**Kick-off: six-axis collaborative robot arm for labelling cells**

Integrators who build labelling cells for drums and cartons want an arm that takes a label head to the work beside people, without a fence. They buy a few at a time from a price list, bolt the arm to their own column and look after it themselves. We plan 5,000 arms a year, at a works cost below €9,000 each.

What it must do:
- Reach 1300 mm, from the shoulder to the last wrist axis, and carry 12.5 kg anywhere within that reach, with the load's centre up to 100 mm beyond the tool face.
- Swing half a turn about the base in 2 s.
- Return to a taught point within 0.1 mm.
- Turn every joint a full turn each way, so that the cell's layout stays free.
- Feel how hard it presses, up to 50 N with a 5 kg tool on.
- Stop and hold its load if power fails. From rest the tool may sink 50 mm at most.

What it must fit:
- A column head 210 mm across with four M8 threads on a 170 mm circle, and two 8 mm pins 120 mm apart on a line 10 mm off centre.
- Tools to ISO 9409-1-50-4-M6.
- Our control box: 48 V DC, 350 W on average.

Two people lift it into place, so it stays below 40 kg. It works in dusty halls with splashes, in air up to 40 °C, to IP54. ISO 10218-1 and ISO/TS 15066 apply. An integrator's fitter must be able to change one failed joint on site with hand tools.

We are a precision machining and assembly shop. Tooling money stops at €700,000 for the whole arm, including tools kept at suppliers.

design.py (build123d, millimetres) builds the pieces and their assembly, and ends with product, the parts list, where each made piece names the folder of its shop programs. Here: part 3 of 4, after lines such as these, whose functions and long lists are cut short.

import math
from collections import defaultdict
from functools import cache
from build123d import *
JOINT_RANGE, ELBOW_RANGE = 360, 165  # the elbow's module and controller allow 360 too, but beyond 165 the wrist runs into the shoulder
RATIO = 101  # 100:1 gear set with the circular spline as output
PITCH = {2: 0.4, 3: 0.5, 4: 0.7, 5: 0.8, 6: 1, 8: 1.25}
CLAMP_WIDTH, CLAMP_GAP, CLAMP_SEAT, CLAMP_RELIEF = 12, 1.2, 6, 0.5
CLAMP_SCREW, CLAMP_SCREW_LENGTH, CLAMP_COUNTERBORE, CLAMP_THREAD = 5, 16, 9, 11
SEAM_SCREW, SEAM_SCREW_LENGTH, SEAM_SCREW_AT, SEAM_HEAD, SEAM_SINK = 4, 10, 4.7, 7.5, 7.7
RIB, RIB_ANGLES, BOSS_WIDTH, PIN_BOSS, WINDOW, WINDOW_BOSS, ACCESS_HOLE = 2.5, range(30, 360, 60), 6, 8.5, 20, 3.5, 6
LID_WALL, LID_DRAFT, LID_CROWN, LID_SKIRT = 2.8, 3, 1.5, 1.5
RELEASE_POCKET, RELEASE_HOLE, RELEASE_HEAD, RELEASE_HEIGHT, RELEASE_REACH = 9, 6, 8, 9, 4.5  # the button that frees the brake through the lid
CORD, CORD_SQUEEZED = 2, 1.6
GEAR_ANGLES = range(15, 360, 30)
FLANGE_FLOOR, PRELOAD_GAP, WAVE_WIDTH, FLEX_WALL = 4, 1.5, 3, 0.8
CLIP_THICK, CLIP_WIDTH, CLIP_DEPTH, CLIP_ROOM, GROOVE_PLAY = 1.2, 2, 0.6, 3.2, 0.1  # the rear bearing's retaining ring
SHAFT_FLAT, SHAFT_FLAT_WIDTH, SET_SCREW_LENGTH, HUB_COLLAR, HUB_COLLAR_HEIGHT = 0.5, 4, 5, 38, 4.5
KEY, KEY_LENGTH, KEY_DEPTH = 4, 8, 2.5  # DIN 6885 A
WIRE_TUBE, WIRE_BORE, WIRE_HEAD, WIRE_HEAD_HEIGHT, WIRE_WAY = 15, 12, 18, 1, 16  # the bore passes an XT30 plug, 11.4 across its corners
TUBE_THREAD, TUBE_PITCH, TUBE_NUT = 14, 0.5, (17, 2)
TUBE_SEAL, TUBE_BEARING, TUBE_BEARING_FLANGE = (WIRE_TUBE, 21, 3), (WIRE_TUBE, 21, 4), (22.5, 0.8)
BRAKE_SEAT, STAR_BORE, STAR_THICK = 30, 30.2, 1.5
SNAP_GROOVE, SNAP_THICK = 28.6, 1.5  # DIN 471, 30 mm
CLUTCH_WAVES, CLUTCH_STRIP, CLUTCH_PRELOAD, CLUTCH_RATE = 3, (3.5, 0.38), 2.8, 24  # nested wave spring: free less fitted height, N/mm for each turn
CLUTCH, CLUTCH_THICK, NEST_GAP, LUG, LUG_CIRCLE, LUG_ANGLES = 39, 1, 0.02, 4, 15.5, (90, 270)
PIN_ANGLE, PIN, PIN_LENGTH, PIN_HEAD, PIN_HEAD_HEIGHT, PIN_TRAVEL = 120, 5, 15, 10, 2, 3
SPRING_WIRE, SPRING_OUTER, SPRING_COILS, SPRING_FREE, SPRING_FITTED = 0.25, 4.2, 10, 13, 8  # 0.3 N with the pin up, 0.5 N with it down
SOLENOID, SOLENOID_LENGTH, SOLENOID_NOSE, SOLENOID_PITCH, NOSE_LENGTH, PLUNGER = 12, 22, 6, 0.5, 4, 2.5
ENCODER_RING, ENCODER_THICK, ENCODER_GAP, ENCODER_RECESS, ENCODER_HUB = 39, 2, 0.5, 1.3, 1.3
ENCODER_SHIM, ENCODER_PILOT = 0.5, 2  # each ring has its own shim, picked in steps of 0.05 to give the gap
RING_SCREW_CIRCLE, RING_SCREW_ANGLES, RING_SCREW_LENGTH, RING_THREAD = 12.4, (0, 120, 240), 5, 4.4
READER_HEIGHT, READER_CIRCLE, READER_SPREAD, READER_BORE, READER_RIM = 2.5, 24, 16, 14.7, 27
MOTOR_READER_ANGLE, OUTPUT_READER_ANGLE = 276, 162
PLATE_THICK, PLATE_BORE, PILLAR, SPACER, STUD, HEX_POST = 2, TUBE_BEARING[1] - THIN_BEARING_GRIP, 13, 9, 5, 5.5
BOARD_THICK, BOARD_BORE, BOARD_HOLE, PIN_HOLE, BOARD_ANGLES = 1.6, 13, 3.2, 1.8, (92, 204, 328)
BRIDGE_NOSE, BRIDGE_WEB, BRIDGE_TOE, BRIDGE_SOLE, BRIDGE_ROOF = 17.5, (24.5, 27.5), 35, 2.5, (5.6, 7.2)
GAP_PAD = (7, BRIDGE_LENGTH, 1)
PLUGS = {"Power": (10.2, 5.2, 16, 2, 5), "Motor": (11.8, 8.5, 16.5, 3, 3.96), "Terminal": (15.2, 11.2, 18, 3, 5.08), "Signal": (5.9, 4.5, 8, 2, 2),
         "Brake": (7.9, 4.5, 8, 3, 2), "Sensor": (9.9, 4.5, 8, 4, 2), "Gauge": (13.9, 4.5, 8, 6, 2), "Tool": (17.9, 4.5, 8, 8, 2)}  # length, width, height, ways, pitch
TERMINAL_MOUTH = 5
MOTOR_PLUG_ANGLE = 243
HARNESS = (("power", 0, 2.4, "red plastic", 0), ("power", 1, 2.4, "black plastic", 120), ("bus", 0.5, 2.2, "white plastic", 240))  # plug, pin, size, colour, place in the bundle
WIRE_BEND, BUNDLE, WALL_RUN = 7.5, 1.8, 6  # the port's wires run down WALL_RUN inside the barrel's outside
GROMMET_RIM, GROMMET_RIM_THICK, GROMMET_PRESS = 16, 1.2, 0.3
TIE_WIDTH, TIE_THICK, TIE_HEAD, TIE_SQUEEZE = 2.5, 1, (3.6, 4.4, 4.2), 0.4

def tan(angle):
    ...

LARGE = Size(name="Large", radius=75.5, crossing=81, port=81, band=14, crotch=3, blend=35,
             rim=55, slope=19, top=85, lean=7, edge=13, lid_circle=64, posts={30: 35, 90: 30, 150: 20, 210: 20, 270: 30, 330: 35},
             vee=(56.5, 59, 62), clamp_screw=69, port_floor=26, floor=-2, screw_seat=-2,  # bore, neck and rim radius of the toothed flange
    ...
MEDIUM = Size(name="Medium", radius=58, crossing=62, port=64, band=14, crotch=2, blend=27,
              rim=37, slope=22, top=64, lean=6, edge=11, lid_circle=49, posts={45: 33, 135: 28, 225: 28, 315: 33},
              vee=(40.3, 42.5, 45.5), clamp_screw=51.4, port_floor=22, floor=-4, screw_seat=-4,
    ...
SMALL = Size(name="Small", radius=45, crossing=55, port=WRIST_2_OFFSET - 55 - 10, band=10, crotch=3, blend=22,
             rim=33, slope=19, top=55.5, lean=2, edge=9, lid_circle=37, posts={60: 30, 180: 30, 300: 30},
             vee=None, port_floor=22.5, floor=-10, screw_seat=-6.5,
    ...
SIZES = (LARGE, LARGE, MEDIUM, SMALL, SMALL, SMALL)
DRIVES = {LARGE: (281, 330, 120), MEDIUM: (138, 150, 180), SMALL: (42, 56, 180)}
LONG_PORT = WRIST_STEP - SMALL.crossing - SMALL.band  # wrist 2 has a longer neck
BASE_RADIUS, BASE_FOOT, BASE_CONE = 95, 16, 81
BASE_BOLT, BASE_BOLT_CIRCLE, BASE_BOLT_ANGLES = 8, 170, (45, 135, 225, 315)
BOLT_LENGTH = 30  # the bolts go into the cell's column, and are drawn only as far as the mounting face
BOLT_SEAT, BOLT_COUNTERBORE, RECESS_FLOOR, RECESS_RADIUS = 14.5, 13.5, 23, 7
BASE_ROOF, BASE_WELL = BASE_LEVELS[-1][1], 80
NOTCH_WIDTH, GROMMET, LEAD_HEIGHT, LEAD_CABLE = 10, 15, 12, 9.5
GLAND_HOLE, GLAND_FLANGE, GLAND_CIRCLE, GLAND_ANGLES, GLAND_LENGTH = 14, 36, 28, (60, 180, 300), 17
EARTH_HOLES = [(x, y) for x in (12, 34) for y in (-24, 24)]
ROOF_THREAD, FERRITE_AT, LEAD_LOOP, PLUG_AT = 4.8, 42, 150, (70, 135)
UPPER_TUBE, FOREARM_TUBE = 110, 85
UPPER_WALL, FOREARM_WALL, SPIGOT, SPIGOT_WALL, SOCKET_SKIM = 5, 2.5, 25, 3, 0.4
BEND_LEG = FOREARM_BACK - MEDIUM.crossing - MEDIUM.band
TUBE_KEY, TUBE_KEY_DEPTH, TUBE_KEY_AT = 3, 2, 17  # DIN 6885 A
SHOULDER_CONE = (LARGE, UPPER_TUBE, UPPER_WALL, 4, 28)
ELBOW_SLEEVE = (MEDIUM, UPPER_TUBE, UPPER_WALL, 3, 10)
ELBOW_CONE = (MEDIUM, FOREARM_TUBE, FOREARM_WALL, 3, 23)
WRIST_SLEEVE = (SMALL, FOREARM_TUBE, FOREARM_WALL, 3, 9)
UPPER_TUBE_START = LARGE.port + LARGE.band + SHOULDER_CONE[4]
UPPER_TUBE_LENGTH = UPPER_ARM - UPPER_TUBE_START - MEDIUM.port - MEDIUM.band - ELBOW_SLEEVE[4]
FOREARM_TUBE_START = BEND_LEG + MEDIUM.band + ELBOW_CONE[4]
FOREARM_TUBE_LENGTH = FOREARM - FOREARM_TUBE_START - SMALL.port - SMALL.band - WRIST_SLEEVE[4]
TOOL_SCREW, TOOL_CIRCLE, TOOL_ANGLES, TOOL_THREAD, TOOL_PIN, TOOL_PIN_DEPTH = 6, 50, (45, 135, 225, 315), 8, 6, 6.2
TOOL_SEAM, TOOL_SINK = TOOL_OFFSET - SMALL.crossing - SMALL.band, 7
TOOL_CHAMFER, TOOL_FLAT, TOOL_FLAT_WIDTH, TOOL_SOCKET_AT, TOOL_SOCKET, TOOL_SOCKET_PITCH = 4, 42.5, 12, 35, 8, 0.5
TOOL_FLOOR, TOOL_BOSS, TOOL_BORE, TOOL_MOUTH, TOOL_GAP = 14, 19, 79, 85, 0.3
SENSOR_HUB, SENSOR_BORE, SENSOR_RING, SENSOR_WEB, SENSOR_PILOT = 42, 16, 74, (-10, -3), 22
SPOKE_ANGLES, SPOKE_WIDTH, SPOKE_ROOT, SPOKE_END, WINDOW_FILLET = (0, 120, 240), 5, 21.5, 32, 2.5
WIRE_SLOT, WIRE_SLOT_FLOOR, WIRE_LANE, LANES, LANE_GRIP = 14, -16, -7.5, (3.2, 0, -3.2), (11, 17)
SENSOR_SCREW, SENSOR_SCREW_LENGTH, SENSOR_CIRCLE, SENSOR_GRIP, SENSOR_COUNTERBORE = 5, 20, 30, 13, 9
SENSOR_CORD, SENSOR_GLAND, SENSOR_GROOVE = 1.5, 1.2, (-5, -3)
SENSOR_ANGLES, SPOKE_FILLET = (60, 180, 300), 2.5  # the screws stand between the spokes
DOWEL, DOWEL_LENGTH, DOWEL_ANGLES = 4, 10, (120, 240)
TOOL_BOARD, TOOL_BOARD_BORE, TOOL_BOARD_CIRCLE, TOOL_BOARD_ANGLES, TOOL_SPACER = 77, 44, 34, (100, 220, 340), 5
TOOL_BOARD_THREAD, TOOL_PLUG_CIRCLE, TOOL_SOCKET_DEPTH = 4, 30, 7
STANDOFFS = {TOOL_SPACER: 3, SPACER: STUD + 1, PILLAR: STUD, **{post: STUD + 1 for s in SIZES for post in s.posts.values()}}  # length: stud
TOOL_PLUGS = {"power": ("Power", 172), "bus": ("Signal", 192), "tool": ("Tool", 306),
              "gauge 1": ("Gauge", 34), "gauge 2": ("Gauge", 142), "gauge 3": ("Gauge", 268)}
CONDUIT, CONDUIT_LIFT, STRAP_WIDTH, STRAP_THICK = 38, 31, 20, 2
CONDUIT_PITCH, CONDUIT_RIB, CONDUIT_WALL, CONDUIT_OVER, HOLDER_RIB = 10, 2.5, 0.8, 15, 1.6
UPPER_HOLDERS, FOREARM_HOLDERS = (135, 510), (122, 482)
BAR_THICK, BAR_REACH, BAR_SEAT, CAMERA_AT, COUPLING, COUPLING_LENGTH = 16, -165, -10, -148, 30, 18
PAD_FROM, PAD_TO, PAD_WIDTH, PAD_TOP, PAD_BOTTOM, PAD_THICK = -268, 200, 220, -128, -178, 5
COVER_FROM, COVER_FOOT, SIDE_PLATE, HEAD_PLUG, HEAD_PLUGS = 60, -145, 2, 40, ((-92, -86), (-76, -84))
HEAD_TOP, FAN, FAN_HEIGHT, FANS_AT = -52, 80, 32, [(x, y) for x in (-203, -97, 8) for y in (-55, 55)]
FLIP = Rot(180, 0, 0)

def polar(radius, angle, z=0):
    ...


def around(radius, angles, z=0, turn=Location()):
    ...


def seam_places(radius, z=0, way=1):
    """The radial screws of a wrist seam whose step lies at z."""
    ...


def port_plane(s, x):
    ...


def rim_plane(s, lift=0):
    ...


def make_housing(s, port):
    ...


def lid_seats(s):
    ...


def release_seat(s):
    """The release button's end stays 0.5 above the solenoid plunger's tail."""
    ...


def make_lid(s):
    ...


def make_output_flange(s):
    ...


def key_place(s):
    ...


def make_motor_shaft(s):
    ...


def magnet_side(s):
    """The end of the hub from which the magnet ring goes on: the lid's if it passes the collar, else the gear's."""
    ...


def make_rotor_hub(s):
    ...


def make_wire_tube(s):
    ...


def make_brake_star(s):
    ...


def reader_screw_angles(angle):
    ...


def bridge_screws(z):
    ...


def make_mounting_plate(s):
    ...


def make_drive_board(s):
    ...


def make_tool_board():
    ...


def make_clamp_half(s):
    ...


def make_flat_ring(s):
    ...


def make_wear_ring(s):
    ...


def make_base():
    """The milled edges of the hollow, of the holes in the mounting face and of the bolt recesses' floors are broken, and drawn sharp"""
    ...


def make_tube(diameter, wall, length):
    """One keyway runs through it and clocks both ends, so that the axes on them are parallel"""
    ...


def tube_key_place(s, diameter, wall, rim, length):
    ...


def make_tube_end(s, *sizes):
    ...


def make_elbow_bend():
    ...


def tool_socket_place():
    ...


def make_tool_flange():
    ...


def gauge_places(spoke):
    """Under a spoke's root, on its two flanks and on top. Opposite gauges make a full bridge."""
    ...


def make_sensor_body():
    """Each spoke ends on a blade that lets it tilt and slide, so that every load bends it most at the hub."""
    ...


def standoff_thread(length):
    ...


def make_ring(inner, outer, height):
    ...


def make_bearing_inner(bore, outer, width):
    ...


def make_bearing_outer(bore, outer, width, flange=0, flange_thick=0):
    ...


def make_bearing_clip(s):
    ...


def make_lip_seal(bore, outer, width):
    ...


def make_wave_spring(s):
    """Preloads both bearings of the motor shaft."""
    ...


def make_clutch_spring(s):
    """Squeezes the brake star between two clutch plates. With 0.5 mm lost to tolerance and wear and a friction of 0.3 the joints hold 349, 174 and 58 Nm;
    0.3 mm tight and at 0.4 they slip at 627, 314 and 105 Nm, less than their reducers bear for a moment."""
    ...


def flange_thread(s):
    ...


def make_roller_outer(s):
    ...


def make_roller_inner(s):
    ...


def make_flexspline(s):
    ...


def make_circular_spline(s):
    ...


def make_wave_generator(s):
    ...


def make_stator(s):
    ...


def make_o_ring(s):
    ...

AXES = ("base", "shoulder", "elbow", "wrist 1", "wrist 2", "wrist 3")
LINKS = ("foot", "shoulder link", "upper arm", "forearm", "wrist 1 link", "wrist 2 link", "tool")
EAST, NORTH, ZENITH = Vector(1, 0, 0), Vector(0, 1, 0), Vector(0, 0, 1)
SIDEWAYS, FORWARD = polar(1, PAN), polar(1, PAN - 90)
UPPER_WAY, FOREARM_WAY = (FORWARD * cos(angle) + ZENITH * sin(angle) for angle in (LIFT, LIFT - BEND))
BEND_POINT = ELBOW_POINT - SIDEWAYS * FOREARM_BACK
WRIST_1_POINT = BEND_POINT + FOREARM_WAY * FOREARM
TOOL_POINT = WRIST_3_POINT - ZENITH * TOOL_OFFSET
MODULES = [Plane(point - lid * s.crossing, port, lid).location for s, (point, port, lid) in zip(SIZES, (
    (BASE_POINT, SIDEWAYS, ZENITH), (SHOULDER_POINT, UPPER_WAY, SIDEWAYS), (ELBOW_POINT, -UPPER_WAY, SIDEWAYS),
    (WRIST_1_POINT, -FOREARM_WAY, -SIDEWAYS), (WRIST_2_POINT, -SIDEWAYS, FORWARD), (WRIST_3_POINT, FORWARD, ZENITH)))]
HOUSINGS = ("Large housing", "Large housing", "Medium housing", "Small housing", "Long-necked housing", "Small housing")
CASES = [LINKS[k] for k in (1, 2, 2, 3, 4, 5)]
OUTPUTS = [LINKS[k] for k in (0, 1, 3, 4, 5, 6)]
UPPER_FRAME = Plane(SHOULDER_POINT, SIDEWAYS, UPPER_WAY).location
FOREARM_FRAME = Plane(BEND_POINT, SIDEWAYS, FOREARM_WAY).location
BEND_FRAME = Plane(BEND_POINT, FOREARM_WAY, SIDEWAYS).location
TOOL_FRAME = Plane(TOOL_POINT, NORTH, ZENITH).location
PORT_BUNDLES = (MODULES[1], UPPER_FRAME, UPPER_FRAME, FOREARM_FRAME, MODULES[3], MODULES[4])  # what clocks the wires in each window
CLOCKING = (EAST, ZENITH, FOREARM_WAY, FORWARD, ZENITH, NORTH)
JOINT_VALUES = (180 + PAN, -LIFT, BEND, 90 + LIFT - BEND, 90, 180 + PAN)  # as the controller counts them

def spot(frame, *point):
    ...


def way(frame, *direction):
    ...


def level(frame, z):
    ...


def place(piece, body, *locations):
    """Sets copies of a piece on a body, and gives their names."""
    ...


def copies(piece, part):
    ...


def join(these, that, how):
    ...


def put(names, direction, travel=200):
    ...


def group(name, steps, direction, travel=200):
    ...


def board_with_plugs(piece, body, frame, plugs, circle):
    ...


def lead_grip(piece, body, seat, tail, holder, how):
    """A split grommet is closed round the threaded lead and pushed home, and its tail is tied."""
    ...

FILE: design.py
def build_module(k):
    """Sets the pieces of one joint module; gives its steps of assembly and the copies that its mechanism is described by."""
    s, frame, case, output, axis = SIZES[k], MODULES[k], CASES[k], OUTPUTS[k], AXES[k]
    rotor, brake, up = f"{axis} rotor", f"{axis} brake pin", way(frame, 0, 0, 1)
    turned = Plane(frame.position, CLOCKING[k], up).location

    def sized(piece, body, z=0, on=frame):
        return place(f"{s.name} {piece}", body, level(on, z))

    def pattern(piece, body, places, on=frame):
        return place(piece, body, *(on * p for p in places))

    def at_pin(piece, body, z):
        return pattern(piece, body, around(s.pin_circle, [PIN_ANGLE], z))

    housing, stator = place(HOUSINGS[k], case, frame), sized("stator", case, s.stator)
    rear = sized("bearing outer ring", case, s.rear_bearing) + sized("bearing inner ring", rotor, s.rear_bearing)
    front = sized("bearing outer ring", output, s.front_bearing) + sized("bearing inner ring", rotor, s.front_bearing)
    lip_seal, shaft, key = sized("lip seal", case, s.lip_seal), sized("motor shaft", rotor), place("Key", rotor, frame * key_place(s))
    hat, cam = sized("flexspline", case, s.cam), sized("wave generator", rotor, s.cam)
    gear = hat + cam + sized("crossed roller outer ring", case, s.race) + sized("crossed roller inner ring", output, s.race, turned) + sized("circular spline", output, s.spline, turned)
    gear_screws = pattern(f"Screw M{s.screw}x{s.gear_screw}", case, around(s.gear_circle / 2, GEAR_ANGLES, s.race, FLIP))
    flange, tube = sized("output flange", output, 0, turned), sized("wire tube", output)
    preload = sized("preload washer", output, s.floor + FLANGE_FLOOR)
    flange_screws = pattern(f"Screw M{s.screw}x{s.flange_screw}", output, around(s.spline_circle / 2, GEAR_ANGLES, s.screw_seat, FLIP), turned)
    wear, clip = sized("wear ring", case), sized("bearing circlip", case, s.rear_bearing)
    hub, magnets, tube_seal = sized("rotor hub", rotor), sized("rotor", rotor, s.stator), place("Tube seal", rotor, level(frame, s.tube_seal))
    steady_seat = level(frame, s.plate_top + TUBE_BEARING_FLANGE[1] - TUBE_BEARING[2])
    steady = place("Tube bearing outer ring", case, steady_seat) + place("Tube bearing inner ring", output, steady_seat)
    set_screw = pattern("Set screw", rotor, around(s.seat / 2 - SHAFT_FLAT + SET_SCREW_LENGTH, [0], s.set_screw, Rot(0, 90, 0)))
    washer, star = sized("clutch spring", rotor, s.spring_seat), sized("brake star", rotor, s.star)  # the star counts to the rotor, on which it can slip
    clutch = place("Clutch plate", rotor, level(frame, s.star - CLUTCH_THICK), level(frame, s.snap) * FLIP)
    snap, tube_nut = place("Snap ring", rotor, level(frame, s.snap)), place("Tube nut", output, level(frame, s.tube_nut))
    ring_screws = pattern("Ring screw", rotor, around(RING_SCREW_CIRCLE, RING_SCREW_ANGLES, s.motor_ring + ENCODER_THICK))
    motor_ring, output_ring = place("Motor encoder ring", rotor, level(frame, s.motor_ring)), place("Output encoder ring", output, level(frame, s.output_ring))
    motor_shim, output_shim = place("Motor ring shim", rotor, level(frame, s.hub_end)), place("Output ring shim", output, level(frame, s.tube_shoulder))
    spring, pin = at_pin("Brake spring", case, s.pin_floor), at_pin("Brake pin", brake, s.star)
    solenoid = at_pin("Solenoid", case, s.plate_top) + at_pin("Solenoid plunger", brake, s.plate_top)
    pillars, plate = pattern(f"Standoff {PILLAR}", case, around(s.lid_circle, s.posts, s.boss)), sized("mounting plate", case, s.plate)
    plate_steps = [{"put": plate}, put(steady, up, 20)]  # the bearing centres the plate and its read heads on the wire tube
    bridge_steps = []
    if s.vee:
        bridge_seat = level(frame, s.plate_top) * Rot(0, 0, MOTOR_PLUG_ANGLE)
        bridge, pad = place("Heat bridge", case, bridge_seat), place("Thermal pad", case, bridge_seat * Pos(BRIDGE_NOSE, 0, BRIDGE_ROOF[1]))
        join(pad, bridge, "glue")
        bridge_steps = [put(bridge, up), put(pattern("Button screw M3x5", case, bridge_screws(s.plate_top + BRIDGE_SOLE)), up), put(pad, up)]
    for seat, side in ((level(frame, s.plate) * Rot(0, 0, MOTOR_READER_ANGLE) * FLIP, -up), (level(frame, s.plate_top) * Rot(0, 0, OUTPUT_READER_ANGLE), up)):
        plate_steps += [put(place("Encoder reader", case, seat), side, 20),
                        put(pattern("Screw M2x4", case, around(READER_CIRCLE, reader_screw_angles(0), BOARD_THICK), seat), side, 20)]
    spacers = pattern(f"Standoff {SPACER}", case, around(s.board_circle, BOARD_ANGLES, s.plate_top))
    nuts = pattern("Nut M3", case, around(s.board_circle, BOARD_ANGLES, s.plate, FLIP)) + at_pin("Solenoid nut", case, s.plate_top - NOSE_LENGTH)
    posts = [name for angle, length in s.posts.items() for name in pattern(f"Standoff {length}", case, around(s.lid_circle, [angle], s.plate_top))]
    board_steps = board_with_plugs(f"{s.board_name} drive board", case, level(frame, s.board), s.plugs, s.plug_circle)
    window = Plane(spot(frame, s.radius + WINDOW_BOSS, 0, s.crossing), way(PORT_BUNDLES[k], 1, 0, 0), way(frame, 1, 0, 0)).location
    port_grip = lead_grip("Window grommet", case, window, 0, housing, "press")
    tube_grip = lead_grip("Tube grommet", case, level(frame, s.board + BOARD_THICK), GROMMET_RIM_THICK, board_steps[0]["put"], "snap")
    board_screws = pattern("Button screw M3x6", case, around(s.board_circle, BOARD_ANGLES, s.board + BOARD_THICK))
    lid, cord = sized("lid", case), place(f"{s.name} lid O-ring", case, frame * rim_plane(s, LID_SKIRT + CORD_SQUEEZED / 2).location)
    lid_screws, button = pattern("Lid screw", case, lid_seats(s)), place("Release button", case, frame * release_seat(s))
    join(button, lid, "snap")

    for these, that in ((rear[:1] + lip_seal, housing), (rear[1:] + front[1:] + cam + hub, shaft), (tube_seal, hub), (steady[:1], plate)):
        join(these, that, "press")
    for these, that in ((stator, housing), (magnets, hub), (tube, flange)):
        join(these, that, "glue")

    steps = [{"put": housing}, put(rear, -up), put(clip, -up), put(lip_seal, -up),
             *group(f"{axis} shaft", [{"put": shaft}, put(key, way(frame, 1, 0, 0), 20)], -up),
             put(gear, -up), put(gear_screws, -up), put(front, -up), put(wear, -up),
             *group(f"{axis} hub", [{"put": hub}, put(magnets, up * magnet_side(s), 60)], up),
             put(set_screw, way(frame, 1, 0, 0), 100), put(stator, up), put(washer, up), put(clutch[:1], up), put(star, up), put(clutch[1:], up), put(snap, up),
             *group(f"{axis} flange", [{"put": flange}, put(tube, -up), put(preload, up)], -up), put(flange_screws, -up),
             put(tube_seal, up),  # in view, over a tapered fitting sleeve that covers the tube's thread and shoulder and is drawn off upward
             put(pillars, up), put(motor_shim, up), put(motor_ring, up), put(ring_screws, up),  # the shim is picked by the hub's depth below the pillars
             put(spring, up), put(pin, up),
             *group(f"{axis} plate", [*plate_steps, put(solenoid, up, 40), put(spacers, up, 40), put(nuts, -up, 20)], up),
             put(posts, up), put(output_shim, up), put(output_ring, up), put(tube_nut, up), *bridge_steps,  # this shim by the shoulder's height above the plate
             *group(f"{axis} board", board_steps, up), put(board_screws, up)]
    closing = [*tube_grip, *group(f"{axis} lid", [{"put": lid}, put(cord, -up, 30), put(button, up, 30)], up, 70), put(lid_screws, up, 30)]
    return dict(steps=steps, port_grip=port_grip, closing=closing, housing=housing, flange=flange, motor=stator + magnets,
                mesh=cam + (hat if k < 2 else gear[-1:]), spring=spring, pin=pin, solenoid=solenoid)


def flat_ring(s, body, middle):
    """A rubber band, parked on a barrel before the seam is shut and then pushed onto it"""
    return {"put": place(f"{s.name} flat ring", body, middle), "in_place": "opened"}


def clamped_seam(s, body, middle, one, other):
    """Two clamp halves, their two screws and the flat ring, round the toothed flanges of two copies."""
    sides = [middle * Rot(0, 0, angle) for angle in (0, 180)]
    halves = place(f"{s.name} clamp half", body, *sides)
    screws = place(f"Screw M{CLAMP_SCREW}x{CLAMP_SCREW_LENGTH}", body, *(side * Pos(s.clamp_screw, CLAMP_SEAT, 0) * Rot(-90, 0, 0) for side in sides))
    join(halves, one, "clamp")
    join(halves, other, "clamp")
    return [*(put([copy], way(side, 0, 1, 0), 90) for copy, side in zip(halves + screws, 2 * sides)), flat_ring(s, body, middle)]


def screwed_seam(body, step):
    """Six radial screws and the flat ring on a wrist collar."""
    places = [step * p for p in seam_places(SMALL.ring_seat - (SEAM_SINK - SEAM_HEAD) / 2)]
    screws = place("Seam screw", body, *places)
    return [*(put([copy], way(p, 0, 0, 1), 15) for copy, p in zip(screws, places)), flat_ring(SMALL, body, level(step, SMALL.band / 2))]


def port_frame(k, beyond=0):
    return MODULES[k] * port_plane(SIZES[k], (LONG_PORT if k == 4 else SIZES[k].port) + beyond).location


def build_tube(name, body, frame, start, length, ends):
    """A tube with its two keyed and bonded ends."""
    tube, along = place(name, body, level(frame, start)), way(frame, 0, 0, 1)
    steps, fitted = [{"put": tube}], []
    for (piece, sizes), mouth in zip(ends, (level(frame, start), level(frame, start + length) * FLIP)):
        seat = level(mouth, -sizes[4]) * Rot(0, 0, 0 if sizes[0].vee else 180)
        end, key = place(piece, body, seat), place("Tube key", body, seat * tube_key_place(*sizes))
        join(end, tube, "glue")
        steps += group(piece.lower(), [{"put": end}, put(key, way(frame, 1, 0, 0), 20)], way(mouth, 0, 0, -1), 40)
        fitted.append(end)
    return *fitted, group(name.lower(), steps, along, 40)


def build_base():
    base, gland = place("Base", "foot", Pos()), place("Cable gland", "foot", Pos(0, 0, BASE_ROOF))
    screws = place("Button screw M3x6", "foot", *around(GLAND_CIRCLE / 2, GLAND_ANGLES, BASE_ROOF - 2, FLIP), Pos(*EARTH_HOLES[0], BASE_ROOF - 2) * FLIP)
    lug = place("Earth lug", "foot", Pos(*EARTH_HOLES[0], BASE_ROOF - 2))
    grommet = place("Rim grommet", "foot", Pos(BASE_RADIUS, 0, LEAD_HEIGHT) * Rot(0, 90, 0))
    ferrite = place("Ferrite", "foot", Pos(FERRITE_AT, 0, LEAD_HEIGHT) * Rot(0, 90, 0))
    plug = place("Base plug", "foot", Pos(*PLUG_AT, LEAD_HEIGHT) * Rot(0, -90, 0))
    bolts = place("Base bolt", "foot", *around(BASE_BOLT_CIRCLE / 2, BASE_BOLT_ANGLES, BOLT_SEAT))
    join(grommet, base, "press")
    return base, [{"put": base}, put(gland + lug, -ZENITH, 90), put(screws, -ZENITH, 90), put(ferrite + plug, -ZENITH, 40), put(grommet, EAST, 20), put(bolts, ZENITH, 120)]


SENSOR_FRAME, TOOL_BOARD_FRAME = level(TOOL_FRAME, TOOL_SEAM), level(TOOL_FRAME, TOOL_FLOOR + TOOL_SPACER)

def build_tool_bracket():
    flange, sensor = place("Tool flange", "tool", TOOL_FRAME), place("Sensor body", "tool", SENSOR_FRAME)
    socket = place("Tool socket", "tool", TOOL_FRAME * tool_socket_place())
    dowels = place("Dowel", "tool", *(TOOL_FRAME * p for p in around(SENSOR_CIRCLE / 2, DOWEL_ANGLES, TOOL_BOSS - DOWEL_LENGTH / 2)))
    screws = place(f"Screw M{SENSOR_SCREW}x{SENSOR_SCREW_LENGTH}", "tool", *(TOOL_FRAME * p for p in around(SENSOR_CIRCLE / 2, SENSOR_ANGLES, TOOL_BOSS + SENSOR_GRIP)))
    seats = [SENSOR_FRAME * p for spoke in SPOKE_ANGLES for p in gauge_places(spoke)]
    gauges, grommet = place("Strain gauge", "tool", *seats), place("Sensor grommet", "tool", SENSOR_FRAME)
    spacers = place(f"Standoff {TOOL_SPACER}", "tool", *(TOOL_FRAME * p for p in around(TOOL_BOARD_CIRCLE, TOOL_BOARD_ANGLES, TOOL_FLOOR)))
    board_screws = place("Button screw M3x5", "tool", *(TOOL_BOARD_FRAME * p for p in around(TOOL_BOARD_CIRCLE, TOOL_BOARD_ANGLES, BOARD_THICK)))
    cord = place("Sensor O-ring", "tool", level(SENSOR_FRAME, sum(SENSOR_GROOVE) / 2))
    join(dowels, flange, "press")
    join(gauges, sensor, "glue")
    join(grommet, sensor, "glue")
    bonding = [put([gauge], way(seat, 0, 0, 1), 8) for gauge, seat in zip(gauges, seats)]
    steps = [{"put": flange}, put(dowels + spacers, ZENITH, 60),
             *group("tool board", board_with_plugs("Tool board", "tool", TOOL_BOARD_FRAME, TOOL_PLUGS, TOOL_PLUG_CIRCLE), ZENITH, 60),
             put(board_screws, ZENITH, 60), put(socket, NORTH, 20),
             *group("sensor", [{"put": sensor}, *bonding, {"put": cord, "in_place": "opened"}], ZENITH, 60), put(screws, ZENITH, 60), put(grommet, ZENITH, 30)]
    return group("tool bracket", steps, -ZENITH, 30)


# Holders sit on the upper side of each tube, their x toward the conduit.
HOLDERS = {"Upper arm": [level(UPPER_FRAME, z) * Rot(0, 0, 90) for z in UPPER_HOLDERS],
           "Forearm": [level(FOREARM_FRAME, z) * Rot(0, 0, 90) for z in FOREARM_HOLDERS]}
APPLICATOR = Pos(TOOL_POINT)


def build_dress():
    steps = []
    for name, tube, size in (("Upper arm", ["Upper tube-1"], UPPER_TUBE), ("Forearm", ["Forearm tube-1"], FOREARM_TUBE)):
        seats, body = HOLDERS[name], name.lower()
        conduit = place(f"{name} conduit", body, seats[0] * Pos(size / 2 + CONDUIT_LIFT, 0, -CONDUIT_OVER))
        holders, straps = (place(f"{name} {piece}", body, *seats) for piece in ("conduit holder", "strap"))
        join(straps, tube, "tie")  # hook-and-loop straps
        for holder, strap in zip(holders, straps):
            join([strap], [holder], "tie")
        steps += [put(holders, way(seats[0], 1, 0, 0), 30), {"put": straps, "in_place": "wound"}, {"put": conduit, "in_place": "threaded"}]
    bar = place("Camera bar", "tool", APPLICATOR)
    screws = place("Screw M6x16", "tool", *(APPLICATOR * p for p in around(TOOL_CIRCLE / 2, TOOL_ANGLES, BAR_SEAT, FLIP)))
    head = (place("Applicator body", "tool", APPLICATOR) + place("Applicator pad", "tool", APPLICATOR * Pos((PAD_FROM + PAD_TO) / 2, 0, PAD_BOTTOM))
            + place("Applicator fan", "tool", *(APPLICATOR * Pos(x, y, PAD_TOP) for x, y in FANS_AT)))
    return [*steps, put(bar, -ZENITH, 20), put(screws, -ZENITH, 70), put(head, -ZENITH, 40)]


def build_arm():
    """Sets every copy, from the base outward; gives the modules, the copies that the stand holds, and the order of assembly."""
    base, order = build_base()
    m = [build_module(k) for k in range(6)]

    def module(k, direction):
        return group(f"{AXES[k]} module", m[k]["steps"], direction, 40)

    def on_lead(k, direction):
        """A module that comes port first takes its lead while it is held off the seam."""
        return group(f"{AXES[k]} module on its lead", module(k, direction) + m[k]["port_grip"], direction, 40)

    shoulder_cone, elbow_sleeve, upper = build_tube("Upper tube", "upper arm", UPPER_FRAME, UPPER_TUBE_START, UPPER_TUBE_LENGTH,
                                                    (("Shoulder cone", SHOULDER_CONE), ("Elbow sleeve", ELBOW_SLEEVE)))
    elbow_cone, _, forearm = build_tube("Forearm tube", "forearm", FOREARM_FRAME, FOREARM_TUBE_START, FOREARM_TUBE_LENGTH,
                                        (("Elbow cone", ELBOW_CONE), ("Wrist sleeve", WRIST_SLEEVE)))
    bend = place("Elbow bend", "forearm", BEND_FRAME)
    bracket = build_tool_bracket()
    half = LARGE.band / 2
    # At each seam a finished lead's plugs pass the open window, wire tube and board hole first. The window's grommet goes in before
    # the seam is shut, and the board's when the lead has been drawn up, just before the lid.
    order += module(0, ZENITH) + clamped_seam(LARGE, "foot", level(MODULES[0], -half), base, m[0]["flange"])
    order += m[0]["port_grip"] + module(1, SIDEWAYS) + clamped_seam(LARGE, "shoulder link", port_frame(0, half), m[0]["housing"], m[1]["flange"])
    order += m[1]["port_grip"] + upper + clamped_seam(LARGE, "upper arm", port_frame(1, half), m[1]["housing"], shoulder_cone)
    order += on_lead(2, UPPER_WAY) + clamped_seam(MEDIUM, "upper arm", port_frame(2, half), m[2]["housing"], elbow_sleeve)
    order += [put(bend, -SIDEWAYS, 40)] + clamped_seam(MEDIUM, "forearm", level(BEND_FRAME, BEND_LEG + half), bend, m[2]["flange"])
    order += forearm + clamped_seam(MEDIUM, "forearm", level(FOREARM_FRAME, BEND_LEG + half), bend, elbow_cone)
    for k, direction in ((3, FOREARM_WAY), (4, SIDEWAYS), (5, -FORWARD)):
        order += on_lead(k, direction) + screwed_seam(CASES[k], port_frame(k))
    order += bracket + screwed_seam("tool", SENSOR_FRAME)
    order += [step for joint in m for step in joint["closing"]]
    return m, base, order + build_dress()


# ================================================================ cables
def cable(diameter, finish, corners, radius=WIRE_BEND):
    """A cable along straights between corners (body, point), each corner rounded."""
    points = [p for _, p in corners]
    through = [[corners[0][0], points[0], (points[1] - points[0]).normalized()]]
    for k in range(1, len(points) - 1):
        into, out = (points[k] - points[k - 1]).normalized(), (points[k + 1] - points[k]).normalized()
        ahead = (points[k + 1] - points[k]).length / (1 if k == len(points) - 2 else 2)
        leg = min(radius * tan(into.get_angle(out) / 2), (points[k] - through[-1][1]).length, ahead)
        for point, direction in ((points[k] - into * leg, into), (points[k] + out * leg, out)):
            if min((point - through[-1][1]).length, (point - points[-1]).length) > 0.6:
                through.append([corners[k][0], point, direction])
    through.append([corners[-1][0], points[-1], (points[-1] - points[-2]).normalized()])
    return {"d": diameter, "finish": finish, "through": through}


def pin_frame(frame, plug, pin=None):
    """The radial plane of one way of a plug, or of its middle; z = 0 on the plug's top."""
    kind, angle = plug
    _, _, height, ways, pitch = PLUGS[kind]
    return frame * Rot(0, 0, angle) * Pos(0, 0 if pin is None else (pin - (ways - 1) / 2) * pitch, BOARD_THICK + height)


def over_the_edge(k, plug, pin, drop, *heights):
    """From a drive board's plug up, outward to the radius drop, and down through the given (radius, z)."""
    s = SIZES[k]
    kind, top = s.plugs[plug][0], pin_frame(level(MODULES[k], s.board), s.plugs[plug], pin)
    zero, arch = s.board + BOARD_THICK + PLUGS[kind][2], 3.5 * s.wire if kind == "Motor" else WIRE_BEND
    if kind == "Terminal":
        rows = [(r, TERMINAL_MOUTH - PLUGS[kind][2]) for r in (s.plug_circle + 2, drop)]
    else:
        rows = [(s.plug_circle, 0), (s.plug_circle, arch), (drop, arch)]
    rows += [(r, z - zero) for r, z in heights]
    return [(CASES[k], spot(top, r, 0, z)) for r, z in rows]


def to_port(k, plug, pin, aside):
    s = SIZES[k]
    drop = s.radius - WALL_RUN
    return [*over_the_edge(k, f"port {plug}", pin, drop), (CASES[k], spot(MODULES[k], drop, 0, s.crossing) + aside)]


def down_the_tube(k, plug, pin, aside):
    s, up = SIZES[k], way(MODULES[k], 0, 0, 1)
    start, (body, arch) = over_the_edge(k, f"centre {plug}", pin, 0)[:2]
    centre = MODULES[k].position + aside
    return [start, (body, arch), (body, centre + up * (arch - centre).dot(up)), (body, centre + up * s.board), (OUTPUTS[k], centre + up * s.floor)]


def harness():
    """The 48 V pair and the bus pair, from the gland through each module to the tool board."""
    # Each run is a finished lead, gripped at both ends of the length that twists. The last is plugged to the tool board before the sensor
    # covers it, and is fed up through wrist 3. The twisted bus pair is one cable here, and the 100 mm of slack in each long tube are left off
    cables = []
    for (plug, pin, diameter, finish, angle), y in zip(HARNESS, LANES):
        aside = [way(frame, polar(BUNDLE, angle)) for frame in MODULES]
        tube = [down_the_tube(k, plug, pin, aside[k]) for k in range(6)]
        upper, fore = (way(frame, polar(BUNDLE, angle)) for frame in (UPPER_FRAME, FOREARM_FRAME))
        end = pin_frame(TOOL_BOARD_FRAME, TOOL_PLUGS[plug], pin) * Pos(TOOL_PLUG_CIRCLE, 0, 0)
        lane = [*(spot(SENSOR_FRAME, polar(BUNDLE, angle + 60).X, y, z) for z in (2 * WIRE_BEND, WIRE_LANE)), spot(SENSOR_FRAME, -LANE_GRIP[1] - 1.5, y, WIRE_LANE)]
        runs = [[*tube[0], ("foot", ZENITH * BASE_ROOF + aside[0])],
                to_port(0, plug, pin, aside[1]) + tube[1][::-1],
                to_port(1, plug, pin, upper) + to_port(2, plug, pin, upper)[::-1],
                [*tube[2], ("forearm", BEND_POINT + aside[2] + fore), *to_port(3, plug, pin, fore)[::-1]],
                tube[3] + to_port(4, plug, pin, aside[3])[::-1],
                tube[4] + to_port(5, plug, pin, aside[4])[::-1],
                [*tube[5][:-1], *(("tool", p) for p in (*lane, Vector(end.position.X, end.position.Y, lane[-1].Z), end.position))]]
        cables += [cable(diameter, finish, run) for run in runs]
    return cables


def module_leads(k):
    """Three motor phases, two encoder leads and the solenoid's pair."""
    s, winding = SIZES[k], SIZES[k].stator_top + 2
    drop = s.board_radius + 6.5
    leads = [cable(s.wire, f"{colour} plastic", over_the_edge(k, "motor", pin, s.wire_drop, (s.wire_drop, winding), (s.motor / 2 - 2.6, winding)))
             for pin, colour in enumerate(("blue", "green", "yellow"))]
    leads += [cable(1.5, "grey plastic", over_the_edge(k, plug, 0, drop, (drop, z), (READER_RIM, z)))
              for plug, z in (("motor encoder", s.plate - 1), ("output encoder", s.plate_top + 1))]
    start, arch = over_the_edge(k, "brake", None, 0)[:2]
    coil, up = spot(MODULES[k] * Rot(0, 0, PIN_ANGLE), s.pin_circle, 3.3, s.plate_top + SOLENOID_LENGTH), way(MODULES[k], 0, 0, 1)
    return [*leads, cable(1.4, "orange plastic", [start, arch, (CASES[k], coil + up * (arch[1] - coil).dot(up)), (CASES[k], coil)])]


def tool_leads():
    """The gauge leads are plugged in with the sensor lifted clear, and wind round its hub as it is turned into place.
    The socket's eight crimped cores pass its hole and click into their plug."""
    leads = []
    for k, angle in enumerate(SPOKE_ANGLES):
        socket, spoke = TOOL_PLUGS[f"gauge {k + 1}"], angle - 240
        plug = spot(pin_frame(TOOL_BOARD_FRAME, socket), TOOL_PLUG_CIRCLE, 0, 0)
        under, left, right, top = (SENSOR_FRAME * p for p in gauge_places(spoke))
        gauge = spot(under, 1, -1.5, 0.8)
        rise = plug + ZENITH * (3.5 + 1.1 * k)
        loop = [spot(TOOL_FRAME, polar(SENSOR_HUB / 2 + 1.5, a, rise.Z - TOOL_POINT.Z)) for a in range(socket[1] - 40, spoke + 30, -25)]
        leads.append(cable(1, "grey plastic", [("tool", p) for p in (plug, rise, *loop, gauge)]))
        for one, other in ((under, left), (under, right), (left, top)):  # jumpers round the spoke's edges
            start, end, out = spot(one, 1, 0, 0.5), spot(other, 1, 0, 0.5), way(other, 0, 0, 1)
            leads.append(cable(0.3, "copper", [("tool", p) for p in (start, start + out * (end - start).dot(out), end)], 1))
    plug = spot(pin_frame(TOOL_BOARD_FRAME, TOOL_PLUGS["tool"]), TOOL_PLUG_CIRCLE, 0, 0)
    socket, behind = (spot(TOOL_FRAME, r, 0, TOOL_SOCKET_AT) for r in (TOOL_FLAT - TOOL_SOCKET_DEPTH, SENSOR_HUB / 2 + 6))
    return [*leads, cable(3.4, "grey plastic", [("tool", p) for p in (plug, Vector(plug.X, plug.Y, socket.Z + 4), behind, socket)])]


def base_leads():
    lead = [*(("foot", Vector(x, y, LEAD_HEIGHT)) for x, y in (PLUG_AT, (LEAD_LOOP, PLUG_AT[1]), (LEAD_LOOP, 0), (0, 0))), ("foot", ZENITH * BASE_ROOF)]
    earth = [("foot", Vector(p)) for p in ((0, -8, BASE_ROOF - 10), (0, EARTH_HOLES[0][1], BASE_ROOF - 3), (EARTH_HOLES[0][0] - 4, EARTH_HOLES[0][1], BASE_ROOF - 1.2))]
    return [cable(LEAD_CABLE, "black rubber", lead, 38), cable(1.8, "green plastic", earth)]


def dress_cables():
    """The conduit's free lengths at the shoulder and over the elbow, and the applicator's leads round the wrist."""
    upper, fore = ([spot(seat, tube / 2 + CONDUIT_LIFT, 0, end * CONDUIT_OVER) for seat, end in zip(HOLDERS[name], (-1, 1))]
                   for name, tube in (("Upper arm", UPPER_TUBE), ("Forearm", FOREARM_TUBE)))
    # Its lower end hangs in a loop to the cell's tray, and is cut off at the floor; where it flexes its corrugations are left off
    tail = [["shoulder link", (278, 40, 20), (0, 0, 1)], ["upper arm", (218, -5, 235), (-0.55, -0.5, 0.65)],
            ["upper arm", spot(UPPER_FRAME, 0, LARGE.radius + CONDUIT / 2 + 3, LARGE.port), UPPER_WAY], ["upper arm", upper[0], UPPER_WAY]]
    loop = [["upper arm", upper[1], UPPER_WAY], ["upper arm", (-40, -425, 665), (-0.25, -0.45, 0.85)], ["forearm", (-135, -448, 712), (-1, 0, -0.05)],
            ["forearm", (-238, -480, 645), (-0.55, -0.5, -0.65)], ["forearm", fore[0], FOREARM_WAY]]
    # The applicator's leads allow about a quarter turn of each wrist axis, where the bare arm allows a whole one
    cables = [{"d": CONDUIT, "finish": "black plastic", "through": run} for run in (tail, loop)]
    first, last = ([((x, y, -62), (0, 0, -1)), ((-25, y, z), (1, 0, 0)), ((COVER_FROM - HEAD_PLUG, y, z), (1, 0, 0))] for x, (y, z) in zip((-60, -56), HEAD_PLUGS))
    ends = (first, [((CAMERA_AT + 78, 0, -BAR_THICK - 28), (-1, 0, 0))], last)
    for colour, side, shift, end in zip(("#e8b818", "#9ccf7a", "#202020"), (-8, 8, 0), ((0, 0, 0), (-2, 12, 6), (-8, 5, -1)), ends):
        cables.append({"d": 6.5, "finish": f"{colour} plastic", "through": [
            ["forearm", fore[-1] + SIDEWAYS * side, FOREARM_WAY], ["forearm", WRIST_1_POINT + Vector(60, -20, 72) + shift, (1, -0.3, -0.05)],
            ["wrist 1 link", TOOL_POINT + Vector(-10, -80, 172) + shift, (1, -0.1, -0.25)], ["wrist 2 link", TOOL_POINT + Vector(88, -85, 45) + shift, (0, 0, -1)],
            ["tool", TOOL_POINT + Vector(15, -80, -42) + shift, (-1, 0, 0)], *(["tool", TOOL_POINT + Vector(point), direction] for point, direction in end)]})
    for (start, y), (end, _) in zip(FANS_AT, FANS_AT[2:]):  # from fan to fan
        rows = ((start + FAN / 2 - 0.5, 18), ((start + end) / 2, 21), (end - FAN / 2 + 0.5, 24))
        cables.append({"d": 2.5, "finish": "black plastic", "through": [["tool", spot(APPLICATOR, x, y, PAD_TOP + z), way(APPLICATOR, 1, 0, 0.2)] for x, z in rows]})
    return cables


# ================================================================ what each piece is
GREY, BLUE, BRIGHT = "#8c8a88 paint", "#a9c8e6 plastic", "aluminium"


def female(thread, start, end):
    return {"male": False, "d": thread, "pitch": PITCH[thread], "from": start, "to": end}


def piece_list():
    pieces = {}

    def made(name, material, finish, **more):
        pieces[name] = {"folder": name.lower().replace(" ", "_").replace("-", "_"), "material": material, "finish": finish, **more}

    def bought(name, label, material, finish, grams, **more):
        pieces[name] = {"bought": label, "material": material, "finish": finish, "grams": grams, **more}

    # Reducers, motors, encoders, solenoids, clutch plates and springs are suppliers' units ordered to these sizes
    for name in ("Base", "Upper tube", "Forearm tube", "Shoulder cone", "Elbow sleeve", "Elbow cone", "Wrist sleeve", "Tool flange"):
        made(name, "aluminium 6061-T6", BRIGHT)
    for name in HOUSINGS:
        made(name, "aluminium A380", GREY)
    made("Elbow bend", "aluminium A356", GREY)
    made("Sensor body", "aluminium 7075-T6", BRIGHT)
    made("Heat bridge", "aluminium 6063-T6", BRIGHT)
    made("Brake pin", "case-hardening steel 16MnCr5", "steel")
    made("Brake spring", "spring steel", "steel")
    for name in ("Large drive board", "Small drive board", "Tool board"):
        made(name, "FR4", "green plastic")
    for s in (LARGE, MEDIUM, SMALL):
        for name, material, finish in (("lid", "PC-ABS", BLUE), ("output flange", "aluminium 7075-T6", BRIGHT), ("motor shaft", "alloy steel 42CrMo4", "steel"),
                                       ("rotor hub", "aluminium 7075-T6", BRIGHT), ("wire tube", "alloy steel 42CrMo4", "steel"),
                                       ("brake star", "spring steel", "blackened steel"), ("mounting plate", "aluminium 5052-H32", BRIGHT),
                                       ("flat ring", "rubber NBR", "black rubber"), ("wear ring", "PTFE", "white plastic")):
            made(f"{s.name} {name}", material, finish)
        if s.vee:
            made(f"{s.name} clamp half", "aluminium 7075-T6", BRIGHT)
        gear = f"strain wave reducer size {s.gear_size}, 100:1, high-torque hat type, with crossed roller bearing {s.gear} across"
        for name, part in (("flexspline", "flex"), ("circular spline", "spline"), ("wave generator", "cam"), ("crossed roller outer ring", "outer")):
            bought(f"{s.name} {name}", gear, "steel", "steel", s.grams[part])
        bought(f"{s.name} crossed roller inner ring", gear, "steel", "steel", s.grams["inner"],
               threads=[female(s.screw, polar(s.spline_circle / 2, a), polar(s.spline_circle / 2, a, flange_thread(s))) for a in GEAR_ANGLES])
        motor = f"frameless servo motor {s.motor} x {s.stack}, 48 V, {s.torque[0]} Nm rated, {s.torque[1]} Nm peak"
        bought(f"{s.name} stator", motor, "steel", "copper", s.grams["stator"])
        bought(f"{s.name} rotor", motor, "steel", "blackened steel", s.grams["rotor"])
        for name in ("inner", "outer"):
            pieces[f"{s.name} bearing {name} ring"] = {"bought": f"BEARING {s.bearing_name}"}
        bought(f"{s.name} lip seal", "radial shaft seal {} x {} x {}, NBR".format(*s.seal), "rubber NBR", "black rubber", round(s.seal[1] * s.seal[2] / 25))
        bought(f"{s.name} preload washer", "wave spring washer for a {} mm bearing, {} waves, {} thick, free height {}, {} N as fitted".format(s.bearing_outer, *s.wave),
               "spring steel", "blackened steel", round(s.bearing_outer * s.wave[1] / 15, 1), flexible=True)
        bought(f"{s.name} bearing circlip", f"internal circlip without lugs for a {s.bearing_outer} mm bore, {CLIP_THICK} thick",
               "spring steel", "blackened steel", round(s.bearing_outer / 18, 1), flexible=True)
        bought(f"{s.name} clutch spring", f"wave spring washer {HUB_COLLAR} x {HUB_COLLAR - 2 * CLUTCH_STRIP[0]:.0f}, {CLUTCH_WAVES} waves, {s.turns}-turn{' nested' * (s.turns > 1)}, "
               f"strip {CLUTCH_STRIP[1]} thick, free height {s.spring_room + CLUTCH_PRELOAD}, {s.turns * CLUTCH_RATE * CLUTCH_PRELOAD:.0f} N as fitted",
               "spring steel", "blackened steel", round(1.1 * s.turns, 1), flexible=True)
        pieces[f"{s.name} lid O-ring"] = {"bought": f"ORING {round(2.05 * (s.radius - 2))}x{CORD}", "material": "rubber NBR"}
    for thread, length in ((2, 4), (3, 25), (4, 30), (5, 16), (5, 20), (5, 35), (5, 40), (6, 16)):
        pieces[f"Screw M{thread}x{length}"] = {"bought": f"ISO4762 M{thread}x{length}"}
    for name, label in (("Button screw M3x5", "ISO7380 M3x5"), ("Button screw M3x6", "ISO7380 M3x6"), ("Nut M3", "ISO4032 M3"),
                        ("Set screw", f"ISO4026 M3x{SET_SCREW_LENGTH}"), ("Dowel", f"ISO2338 {DOWEL}x{DOWEL_LENGTH}")):
        pieces[name] = {"bought": label}
    bought("Base bolt", f"socket head cap screw M{BASE_BOLT} x {BOLT_LENGTH}, 8.8", "steel", "zinc steel", 17, hosted=True,
           threads=[{"male": True, "d": BASE_BOLT, "pitch": PITCH[BASE_BOLT], "from": [0, 0, 0], "to": [0, 0, -BOLT_SEAT]}])
    pieces["Sensor O-ring"] = {"bought": f"ORING {TOOL_MOUTH - 3}x{SENSOR_CORD}", "material": "rubber NBR"}
    bought("Lid screw", "button head screw M3 x 8, self-sealing under the head", "stainless steel 304", "stainless steel", 0.6,
           threads=[{"male": True, "d": 3, "pitch": PITCH[3], "from": [0, 0, 0], "to": [0, 0, -8]}])
    bought("Seam screw", "countersunk Torx screw DIN 965 M4 x 10, with threadlocker", "steel", "zinc steel", 1.1,
           threads=[{"male": True, "d": SEAM_SCREW, "pitch": PITCH[SEAM_SCREW], "from": [0, 0, -2], "to": [0, 0, -SEAM_SCREW_LENGTH]}])
    for length, stud in STANDOFFS.items():
        bought(f"Standoff {length}", f"hexagon spacer M3 x {length}, male and female", "brass", "nickel", round(0.2 * length, 1),
               threads=[{"male": True, "d": 3, "pitch": PITCH[3], "from": [0, 0, 0], "to": [0, 0, -stud]}, female(3, [0, 0, length], [0, 0, length - standoff_thread(length)])])
    for name, size in (("Key", KEY), ("Tube key", TUBE_KEY)):
        bought(name, f"parallel key DIN 6885 A {size} x {size} x {KEY_LENGTH}", "steel", "steel", round(size ** 2 / 17, 1))
    bought("Ring screw", f"button head screw M2 x {RING_SCREW_LENGTH}", "stainless steel 304", "stainless steel", 0.15,
           threads=[{"male": True, "d": 2, "pitch": PITCH[2], "from": [0, 0, 0], "to": [0, 0, -RING_SCREW_LENGTH]}])
    bought("Tube nut", f"thin panel nut M{TUBE_THREAD} x {TUBE_PITCH}", "brass", "nickel", 1.6,
           threads=[{"male": False, "d": TUBE_THREAD, "pitch": TUBE_PITCH, "from": [0, 0, 0], "to": [0, 0, TUBE_NUT[1]]}])
    bought("Tube seal", "radial shaft seal {} x {} x {}, NBR".format(*TUBE_SEAL), "rubber NBR", "black rubber", 1.5)
    bought("Snap ring", f"circlip DIN 471 {BRAKE_SEAT} x {SNAP_THICK}", "spring steel", "blackened steel", 3.3, flexible=True)
    bought("Clutch plate", f"slip clutch inner plate {CLUTCH} x {BRAKE_SEAT} x {CLUTCH_THICK}, dry organic lining on one face, friction 0.3 to 0.4", "steel", "#6b4a32 paint", 4.5)
    bought("Thermal pad", "thermal gap pad {} x {} x {}, 5 W/mK".format(*GAP_PAD), "silicone", "grey plastic", 0.8)
    solenoid = f"tubular push solenoid {SOLENOID} x {SOLENOID_LENGTH}, 12 V, 1.5 W continuous; pulsed at 0.5 A, 1.6 N at the start of its {PIN_TRAVEL} mm stroke and 5.5 N home"
    bought("Solenoid", solenoid, "steel", "zinc steel", 10,
           threads=[{"male": True, "d": SOLENOID_NOSE, "pitch": SOLENOID_PITCH, "from": [0, 0, 0], "to": [0, 0, -NOSE_LENGTH]}])
    bought("Solenoid plunger", solenoid, "steel", "steel", 1.3)
    bought("Solenoid nut", f"thin panel nut M{SOLENOID_NOSE} x {SOLENOID_PITCH}", "steel", "zinc steel", 0.4,
           threads=[{"male": False, "d": SOLENOID_NOSE, "pitch": SOLENOID_PITCH, "from": [0, 0, 0], "to": [0, 0, NOSE_LENGTH - PLATE_THICK]}])
    for name in ("inner", "outer"):
        bought(f"Tube bearing {name} ring", "flanged ball bearing F6702-ZZ, {} x {} x {}".format(*TUBE_BEARING), "steel", "steel", 1.8)
    bought("Window grommet", f"split three-wire strain-relief grommet for a {WINDOW} mm hole", "rubber NBR", "black rubber", 2.3)
    bought("Motor terminal", "3-way screw terminal block MKDS 3, 5.08 mm, 24 A", "PA6", "#4fae3f plastic", 6)
    bought("Motor encoder ring", f"magnetic encoder ring {ENCODER_RING} x {WIRE_WAY} with pilot, for three screws", "steel", "blackened steel", 14)
    bought("Output encoder ring", f"absolute magnetic encoder ring {ENCODER_RING} x {TUBE_THREAD} with hub", "steel", "blackened steel", 16)
    for name, grams in (("Motor", 1.3), ("Output", 0.3)):
        bought(f"{name} ring shim", f"shim washer from the {name.lower()} encoder's mounting set, 0.05 to {2 * ENCODER_SHIM:.0f} thick", "stainless steel 304", "stainless steel", grams)
    bought("Encoder reader", "magnetic encoder read head, 3.3 V, SSI", "FR4", "green plastic", 2)
    bought("Tube grommet", f"split three-wire strain-relief grommet for a {BOARD_BORE} mm hole", "rubber NBR", "black rubber", 1)
    bought("Sensor grommet", f"split three-wire slide-in grommet for a {WIRE_SLOT} mm slot", "rubber NBR", "black rubber", 1.1)
    bought("Cable tie", f"cable tie {TIE_WIDTH} x 100", "PA6", "black plastic", 0.2)
    bought("Release button", f"sealed push button with pin and bellows for a {RELEASE_HOLE} mm hole, 4 mm stroke", "rubber NBR", "yellow plastic", 0.6)
    for kind, label, finish in (("Power", "XT30 connector pair, 15 A, 30 A peak", "yellow plastic"), ("Motor", "JST VH 3-way connector pair, 10 A", "#efe6c8 plastic"),
                                ("Signal", "JST PH 2-way connector pair", "#4fae3f plastic"), ("Brake", "JST PH 3-way connector pair", "white plastic"),
                                ("Sensor", "JST PH 4-way connector pair", "white plastic"), ("Gauge", "JST PH 6-way connector pair", "white plastic"),
                                ("Tool", "JST PH 8-way connector pair", "white plastic")):
        bought(f"{kind} plug", label, "PA6", finish, 1)
    bought("Tool socket", "M8 8-pin panel connector with cap", "brass", "nickel", 6,
           threads=[{"male": True, "d": TOOL_SOCKET, "pitch": TOOL_SOCKET_PITCH, "from": [0, 0, 0], "to": [0, 0, -TOOL_SOCKET_DEPTH]}])
    bought("Strain gauge", "foil strain gauge sensor, two parallel grids 1.5 long, 1 kilohm", "polyimide", "orange plastic", 0.01)
    bought("Cable gland", "flanged cable gland for a 10 mm lead", "brass", "nickel", 35)
    bought("Earth lug", "ring terminal M3 with toothed washer", "brass", "nickel", 0.7)
    bought("Rim grommet", "slide-in cable grommet for a 10 mm lead", "rubber NBR", "black rubber", 2)
    bought("Ferrite", "clip-on ferrite for a 10 mm lead", "ferrite", "black plastic", 40)
    bought("Base plug", "M23 hybrid plug, 6 pins, 30 A", "brass", "nickel", 110)
    for name, tube in (("Upper arm", UPPER_TUBE), ("Forearm", FOREARM_TUBE)):
        bought(f"{name} conduit holder", f"conduit holder {CONDUIT} mm for a {tube} mm tube", "PA6", "black plastic", 45)
        bought(f"{name} conduit", f"corrugated conduit {CONDUIT} mm, the length on the {name.lower()}", "PA6", "black plastic", 40, flexible=True)
        bought(f"{name} strap", f"hook-and-loop strap for a {tube} mm tube", "fabric", "black fabric", 10)
    # The integrator's tooling is built to order; it is the arm's payload and no part of the arm
    for name, label, material, finish, grams in (("Camera bar", "camera on its bar, with screw coupling", "aluminium", "#2a2b2e paint", 1100),
                                                 ("Applicator body", "A4 label applicator", "aluminium", "white paint", 3500), ("Applicator pad", "A4 label applicator", "foam", "#b3261e plastic", 100),
                                                 ("Applicator fan", "A4 label applicator", "PBT-GF30", "black plastic", 120)):
        bought(name, label, material, finish, grams, prop=True)
    for name, male in (("Camera bar", False), ("Applicator body", True)):
        pieces[name]["threads"] = [{"male": male, "d": COUPLING, "pitch": 1.5, "from": [0, 0, HEAD_TOP], "to": [0, 0, HEAD_TOP + COUPLING_LENGTH + (0 if male else 3)]}]
    return pieces


def mechanism(modules):
    """Each axis with its geared rotor, its drive, and the sprung brake pin that must be pushed clear first."""
    parts = defaultdict(list)
    for k, (name, s, frame, m) in enumerate(zip(AXES, SIZES, MODULES, modules)):
        up, limit, brake = way(frame, 0, 0, 1), ELBOW_RANGE if name == "elbow" else JOINT_RANGE, f"{name} brake"
        axis, (rated, peak, speed) = up if k < 3 else -up, DRIVES[s]
        floor, foot = (spot(frame, polar(s.pin_circle, PIN_ANGLE, s.pin_floor + z)) for z in (0, SPRING_FITTED))
        parts["joints"].insert(k, {"name": name, "type": "hinge", "on": LINKS[k], "moves": LINKS[k + 1], "at": spot(frame, 0, 0, s.race + s.race_width / 2), "axis": axis,
                                   "range": [-limit - JOINT_VALUES[k], limit - JOINT_VALUES[k]], "after": {brake: PIN_TRAVEL}})
        parts["joints"] += [{"name": f"{name} rotor", "type": "hinge", "on": CASES[k], "moves": f"{name} rotor", "at": spot(frame, 0, 0, s.rear_bearing), "axis": axis},
                            {"name": brake, "type": "slide", "on": CASES[k], "moves": f"{name} brake pin", "at": foot, "axis": -up, "range": [0, PIN_TRAVEL]}]
        parts["couples"].append({"follows": f"{name} rotor", "drive": name, "ratio": -RATIO if k < 2 else RATIO, "between": m["mesh"], "unit": True})
        parts["drives"].append({"joint": name, "by": m["motor"], "rated": rated, "peak": peak, "speed": speed, "brake": True})
        parts["stops"] += [{"joint": brake, "at": 0, "between": m["solenoid"]}, {"joint": brake, "at": PIN_TRAVEL, "between": m["pin"] + m["housing"]}]
        parts["springs"].append({"copy": m["spring"][0], "from": [CASES[k], floor], "to": [f"{name} brake pin", foot]})
    return parts


def move(seconds, *angles):
    return {"move": dict(zip(AXES, angles)), "seconds": seconds}


def brakes(travel):
    return {"move": {f"{name} brake": travel for name in AXES}, "seconds": 0.2}


if __name__ == "__main__":
    modules, mounted, order = build_arm()
    assembly = Compound(children=[
        *copies("Base", make_base()),  # Base
        *copies("Large housing", make_housing(LARGE, LARGE.port)),  # Large housing
        *copies("Medium housing", make_housing(MEDIUM, MEDIUM.port)),  # Medium housing
        *copies("Small housing", make_housing(SMALL, SMALL.port)),  # Small housing
        *copies("Long-necked housing", make_housing(SMALL, LONG_PORT)),  # Long-necked housing
        *copies("Upper tube", make_tube(UPPER_TUBE, UPPER_WALL, UPPER_TUBE_LENGTH)),  # Upper tube
        *copies("Shoulder cone", make_tube_end(*SHOULDER_CONE)),  # Shoulder cone
        *copies("Elbow sleeve", make_tube_end(*ELBOW_SLEEVE)),  # Elbow sleeve
        *copies("Elbow bend", make_elbow_bend()),  # Elbow bend
        *copies("Forearm tube", make_tube(FOREARM_TUBE, FOREARM_WALL, FOREARM_TUBE_LENGTH)),  # Forearm tube
        *copies("Elbow cone", make_tube_end(*ELBOW_CONE)),  # Elbow cone
        *copies("Wrist sleeve", make_tube_end(*WRIST_SLEEVE)),  # Wrist sleeve

        *copies("Tool flange", make_tool_flange()),  # Tool flange
        *copies("Sensor body", make_sensor_body()),  # Sensor body
        *copies("Tool board", make_tool_board()),  # Tool board
        *copies("Large lid", make_lid(LARGE)),  # Large lid
        *copies("Large output flange", make_output_flange(LARGE)),  # Large output flange
        *copies("Large motor shaft", make_motor_shaft(LARGE)),  # Large motor shaft
        *copies("Large rotor hub", make_rotor_hub(LARGE)),  # Large rotor hub
        *copies("Large wire tube", make_wire_tube(LARGE)),  # Large wire tube
        *copies("Large brake star", make_brake_star(LARGE)),  # Large brake star
        *copies("Large mounting plate", make_mounting_plate(LARGE)),  # Large mounting plate
        *copies("Large flat ring", make_flat_ring(LARGE)),  # Large flat ring
        *copies("Large wear ring", make_wear_ring(LARGE)),  # Large wear ring
        *copies("Large clamp half", make_clamp_half(LARGE)),  # Large clamp half
        *copies("Large drive board", make_drive_board(LARGE)),  # Large drive board
        *copies("Large flexspline", make_flexspline(LARGE)),  # Large flexspline
        *copies("Large circular spline", make_circular_spline(LARGE)),  # Large circular spline
        *copies("Large wave generator", make_wave_generator(LARGE)),  # Large wave generator
        *copies("Large stator", make_stator(LARGE)),  # Large stator
        *copies("Large clutch spring", make_clutch_spring(LARGE)),  # Large clutch spring
        *copies("Large rotor", make_ring(LARGE.rotor_bore, LARGE.air_gap, LARGE.stack)),  # Large rotor
        *copies("Large crossed roller outer ring", make_roller_outer(LARGE)),  # Large crossed roller outer ring
        *copies("Large crossed roller inner ring", make_roller_inner(LARGE)),  # Large crossed roller inner ring
        *copies("Large bearing outer ring", make_bearing_outer(*LARGE.bearing)),  # Large bearing outer ring
        *copies("Large bearing inner ring", make_bearing_inner(*LARGE.bearing)),  # Large bearing inner ring
        *copies("Large lip seal", make_lip_seal(*LARGE.seal)),  # Large lip seal
        *copies("Large preload washer", make_wave_spring(LARGE)),  # Large preload washer
        *copies("Large bearing circlip", make_bearing_clip(LARGE)),  # Large bearing circlip
        *copies("Large lid O-ring", make_o_ring(LARGE)),  # Large lid O-ring
        *copies("Medium lid", make_lid(MEDIUM)),  # Medium lid
        *copies("Medium output flange", make_output_flange(MEDIUM)),  # Medium output flange
        *copies("Medium motor shaft", make_motor_shaft(MEDIUM)),  # Medium motor shaft
        *copies("Medium rotor hub", make_rotor_hub(MEDIUM)),  # Medium rotor hub
        *copies("Medium wire tube", make_wire_tube(MEDIUM)),  # Medium wire tube
        *copies("Medium brake star", make_brake_star(MEDIUM)),  # Medium brake star
        *copies("Medium mounting plate", make_mounting_plate(MEDIUM)),  # Medium mounting plate
        *copies("Medium flat ring", make_flat_ring(MEDIUM)),  # Medium flat ring
        *copies("Medium wear ring", make_wear_ring(MEDIUM)),  # Medium wear ring
        *copies("Medium clamp half", make_clamp_half(MEDIUM)),  # Medium clamp half
        *copies("Medium flexspline", make_flexspline(MEDIUM)),  # Medium flexspline
        *copies("Medium circular spline", make_circular_spline(MEDIUM)),  # Medium circular spline
        *copies("Medium wave generator", make_wave_generator(MEDIUM)),  # Medium wave generator
        *copies("Medium stator", make_stator(MEDIUM)),  # Medium stator
        *copies("Medium clutch spring", make_clutch_spring(MEDIUM)),  # Medium clutch spring
        *copies("Medium rotor", make_ring(MEDIUM.rotor_bore, MEDIUM.air_gap, MEDIUM.stack)),  # Medium rotor
        *copies("Medium crossed roller outer ring", make_roller_outer(MEDIUM)),  # Medium crossed roller outer ring
        *copies("Medium crossed roller inner ring", make_roller_inner(MEDIUM)),  # Medium crossed roller inner ring
        *copies("Medium bearing outer ring", make_bearing_outer(*MEDIUM.bearing)),  # Medium bearing outer ring
        *copies("Medium bearing inner ring", make_bearing_inner(*MEDIUM.bearing)),  # Medium bearing inner ring
        *copies("Medium lip seal", make_lip_seal(*MEDIUM.seal)),  # Medium lip seal
        *copies("Medium preload washer", make_wave_spring(MEDIUM)),  # Medium preload washer
        *copies("Medium bearing circlip", make_bearing_clip(MEDIUM)),  # Medium bearing circlip
        *copies("Medium lid O-ring", make_o_ring(MEDIUM)),  # Medium lid O-ring
        *copies("Small lid", make_lid(SMALL)),  # Small lid
        *copies("Small output flange", make_output_flange(SMALL)),  # Small output flange
        *copies("Small motor shaft", make_motor_shaft(SMALL)),  # Small motor shaft
        *copies("Small rotor hub", make_rotor_hub(SMALL)),  # Small rotor hub
        *copies("Small wire tube", make_wire_tube(SMALL)),  # Small wire tube
        *copies("Small brake star", make_brake_star(SMALL)),  # Small brake star
        *copies("Small mounting plate", make_mounting_plate(SMALL)),  # Small mounting plate
        *copies("Small flat ring", make_flat_ring(SMALL)),  # Small flat ring
        *copies("Small wear ring", make_wear_ring(SMALL)),  # Small wear ring
        *copies("Small drive board", make_drive_board(SMALL)),  # Small drive board
        *copies("Small flexspline", make_flexspline(SMALL)),  # Small flexspline
        *copies("Small circular spline", make_circular_spline(SMALL)),  # Small circular spline
        *copies("Small wave generator", make_wave_generator(SMALL)),  # Small wave generator
        *copies("Small stator", make_stator(SMALL)),  # Small stator
        *copies("Small clutch spring", make_clutch_spring(SMALL)),  # Small clutch spring
        *copies("Small rotor", make_ring(SMALL.rotor_bore, SMALL.air_gap, SMALL.stack)),  # Small rotor
        *copies("Small crossed roller outer ring", make_roller_outer(SMALL)),  # Small crossed roller outer ring
        *copies("Small crossed roller inner ring", make_roller_inner(SMALL)),  # Small crossed roller inner ring
        *copies("Small bearing outer ring", make_bearing_outer(*SMALL.bearing)),  # Small bearing outer ring
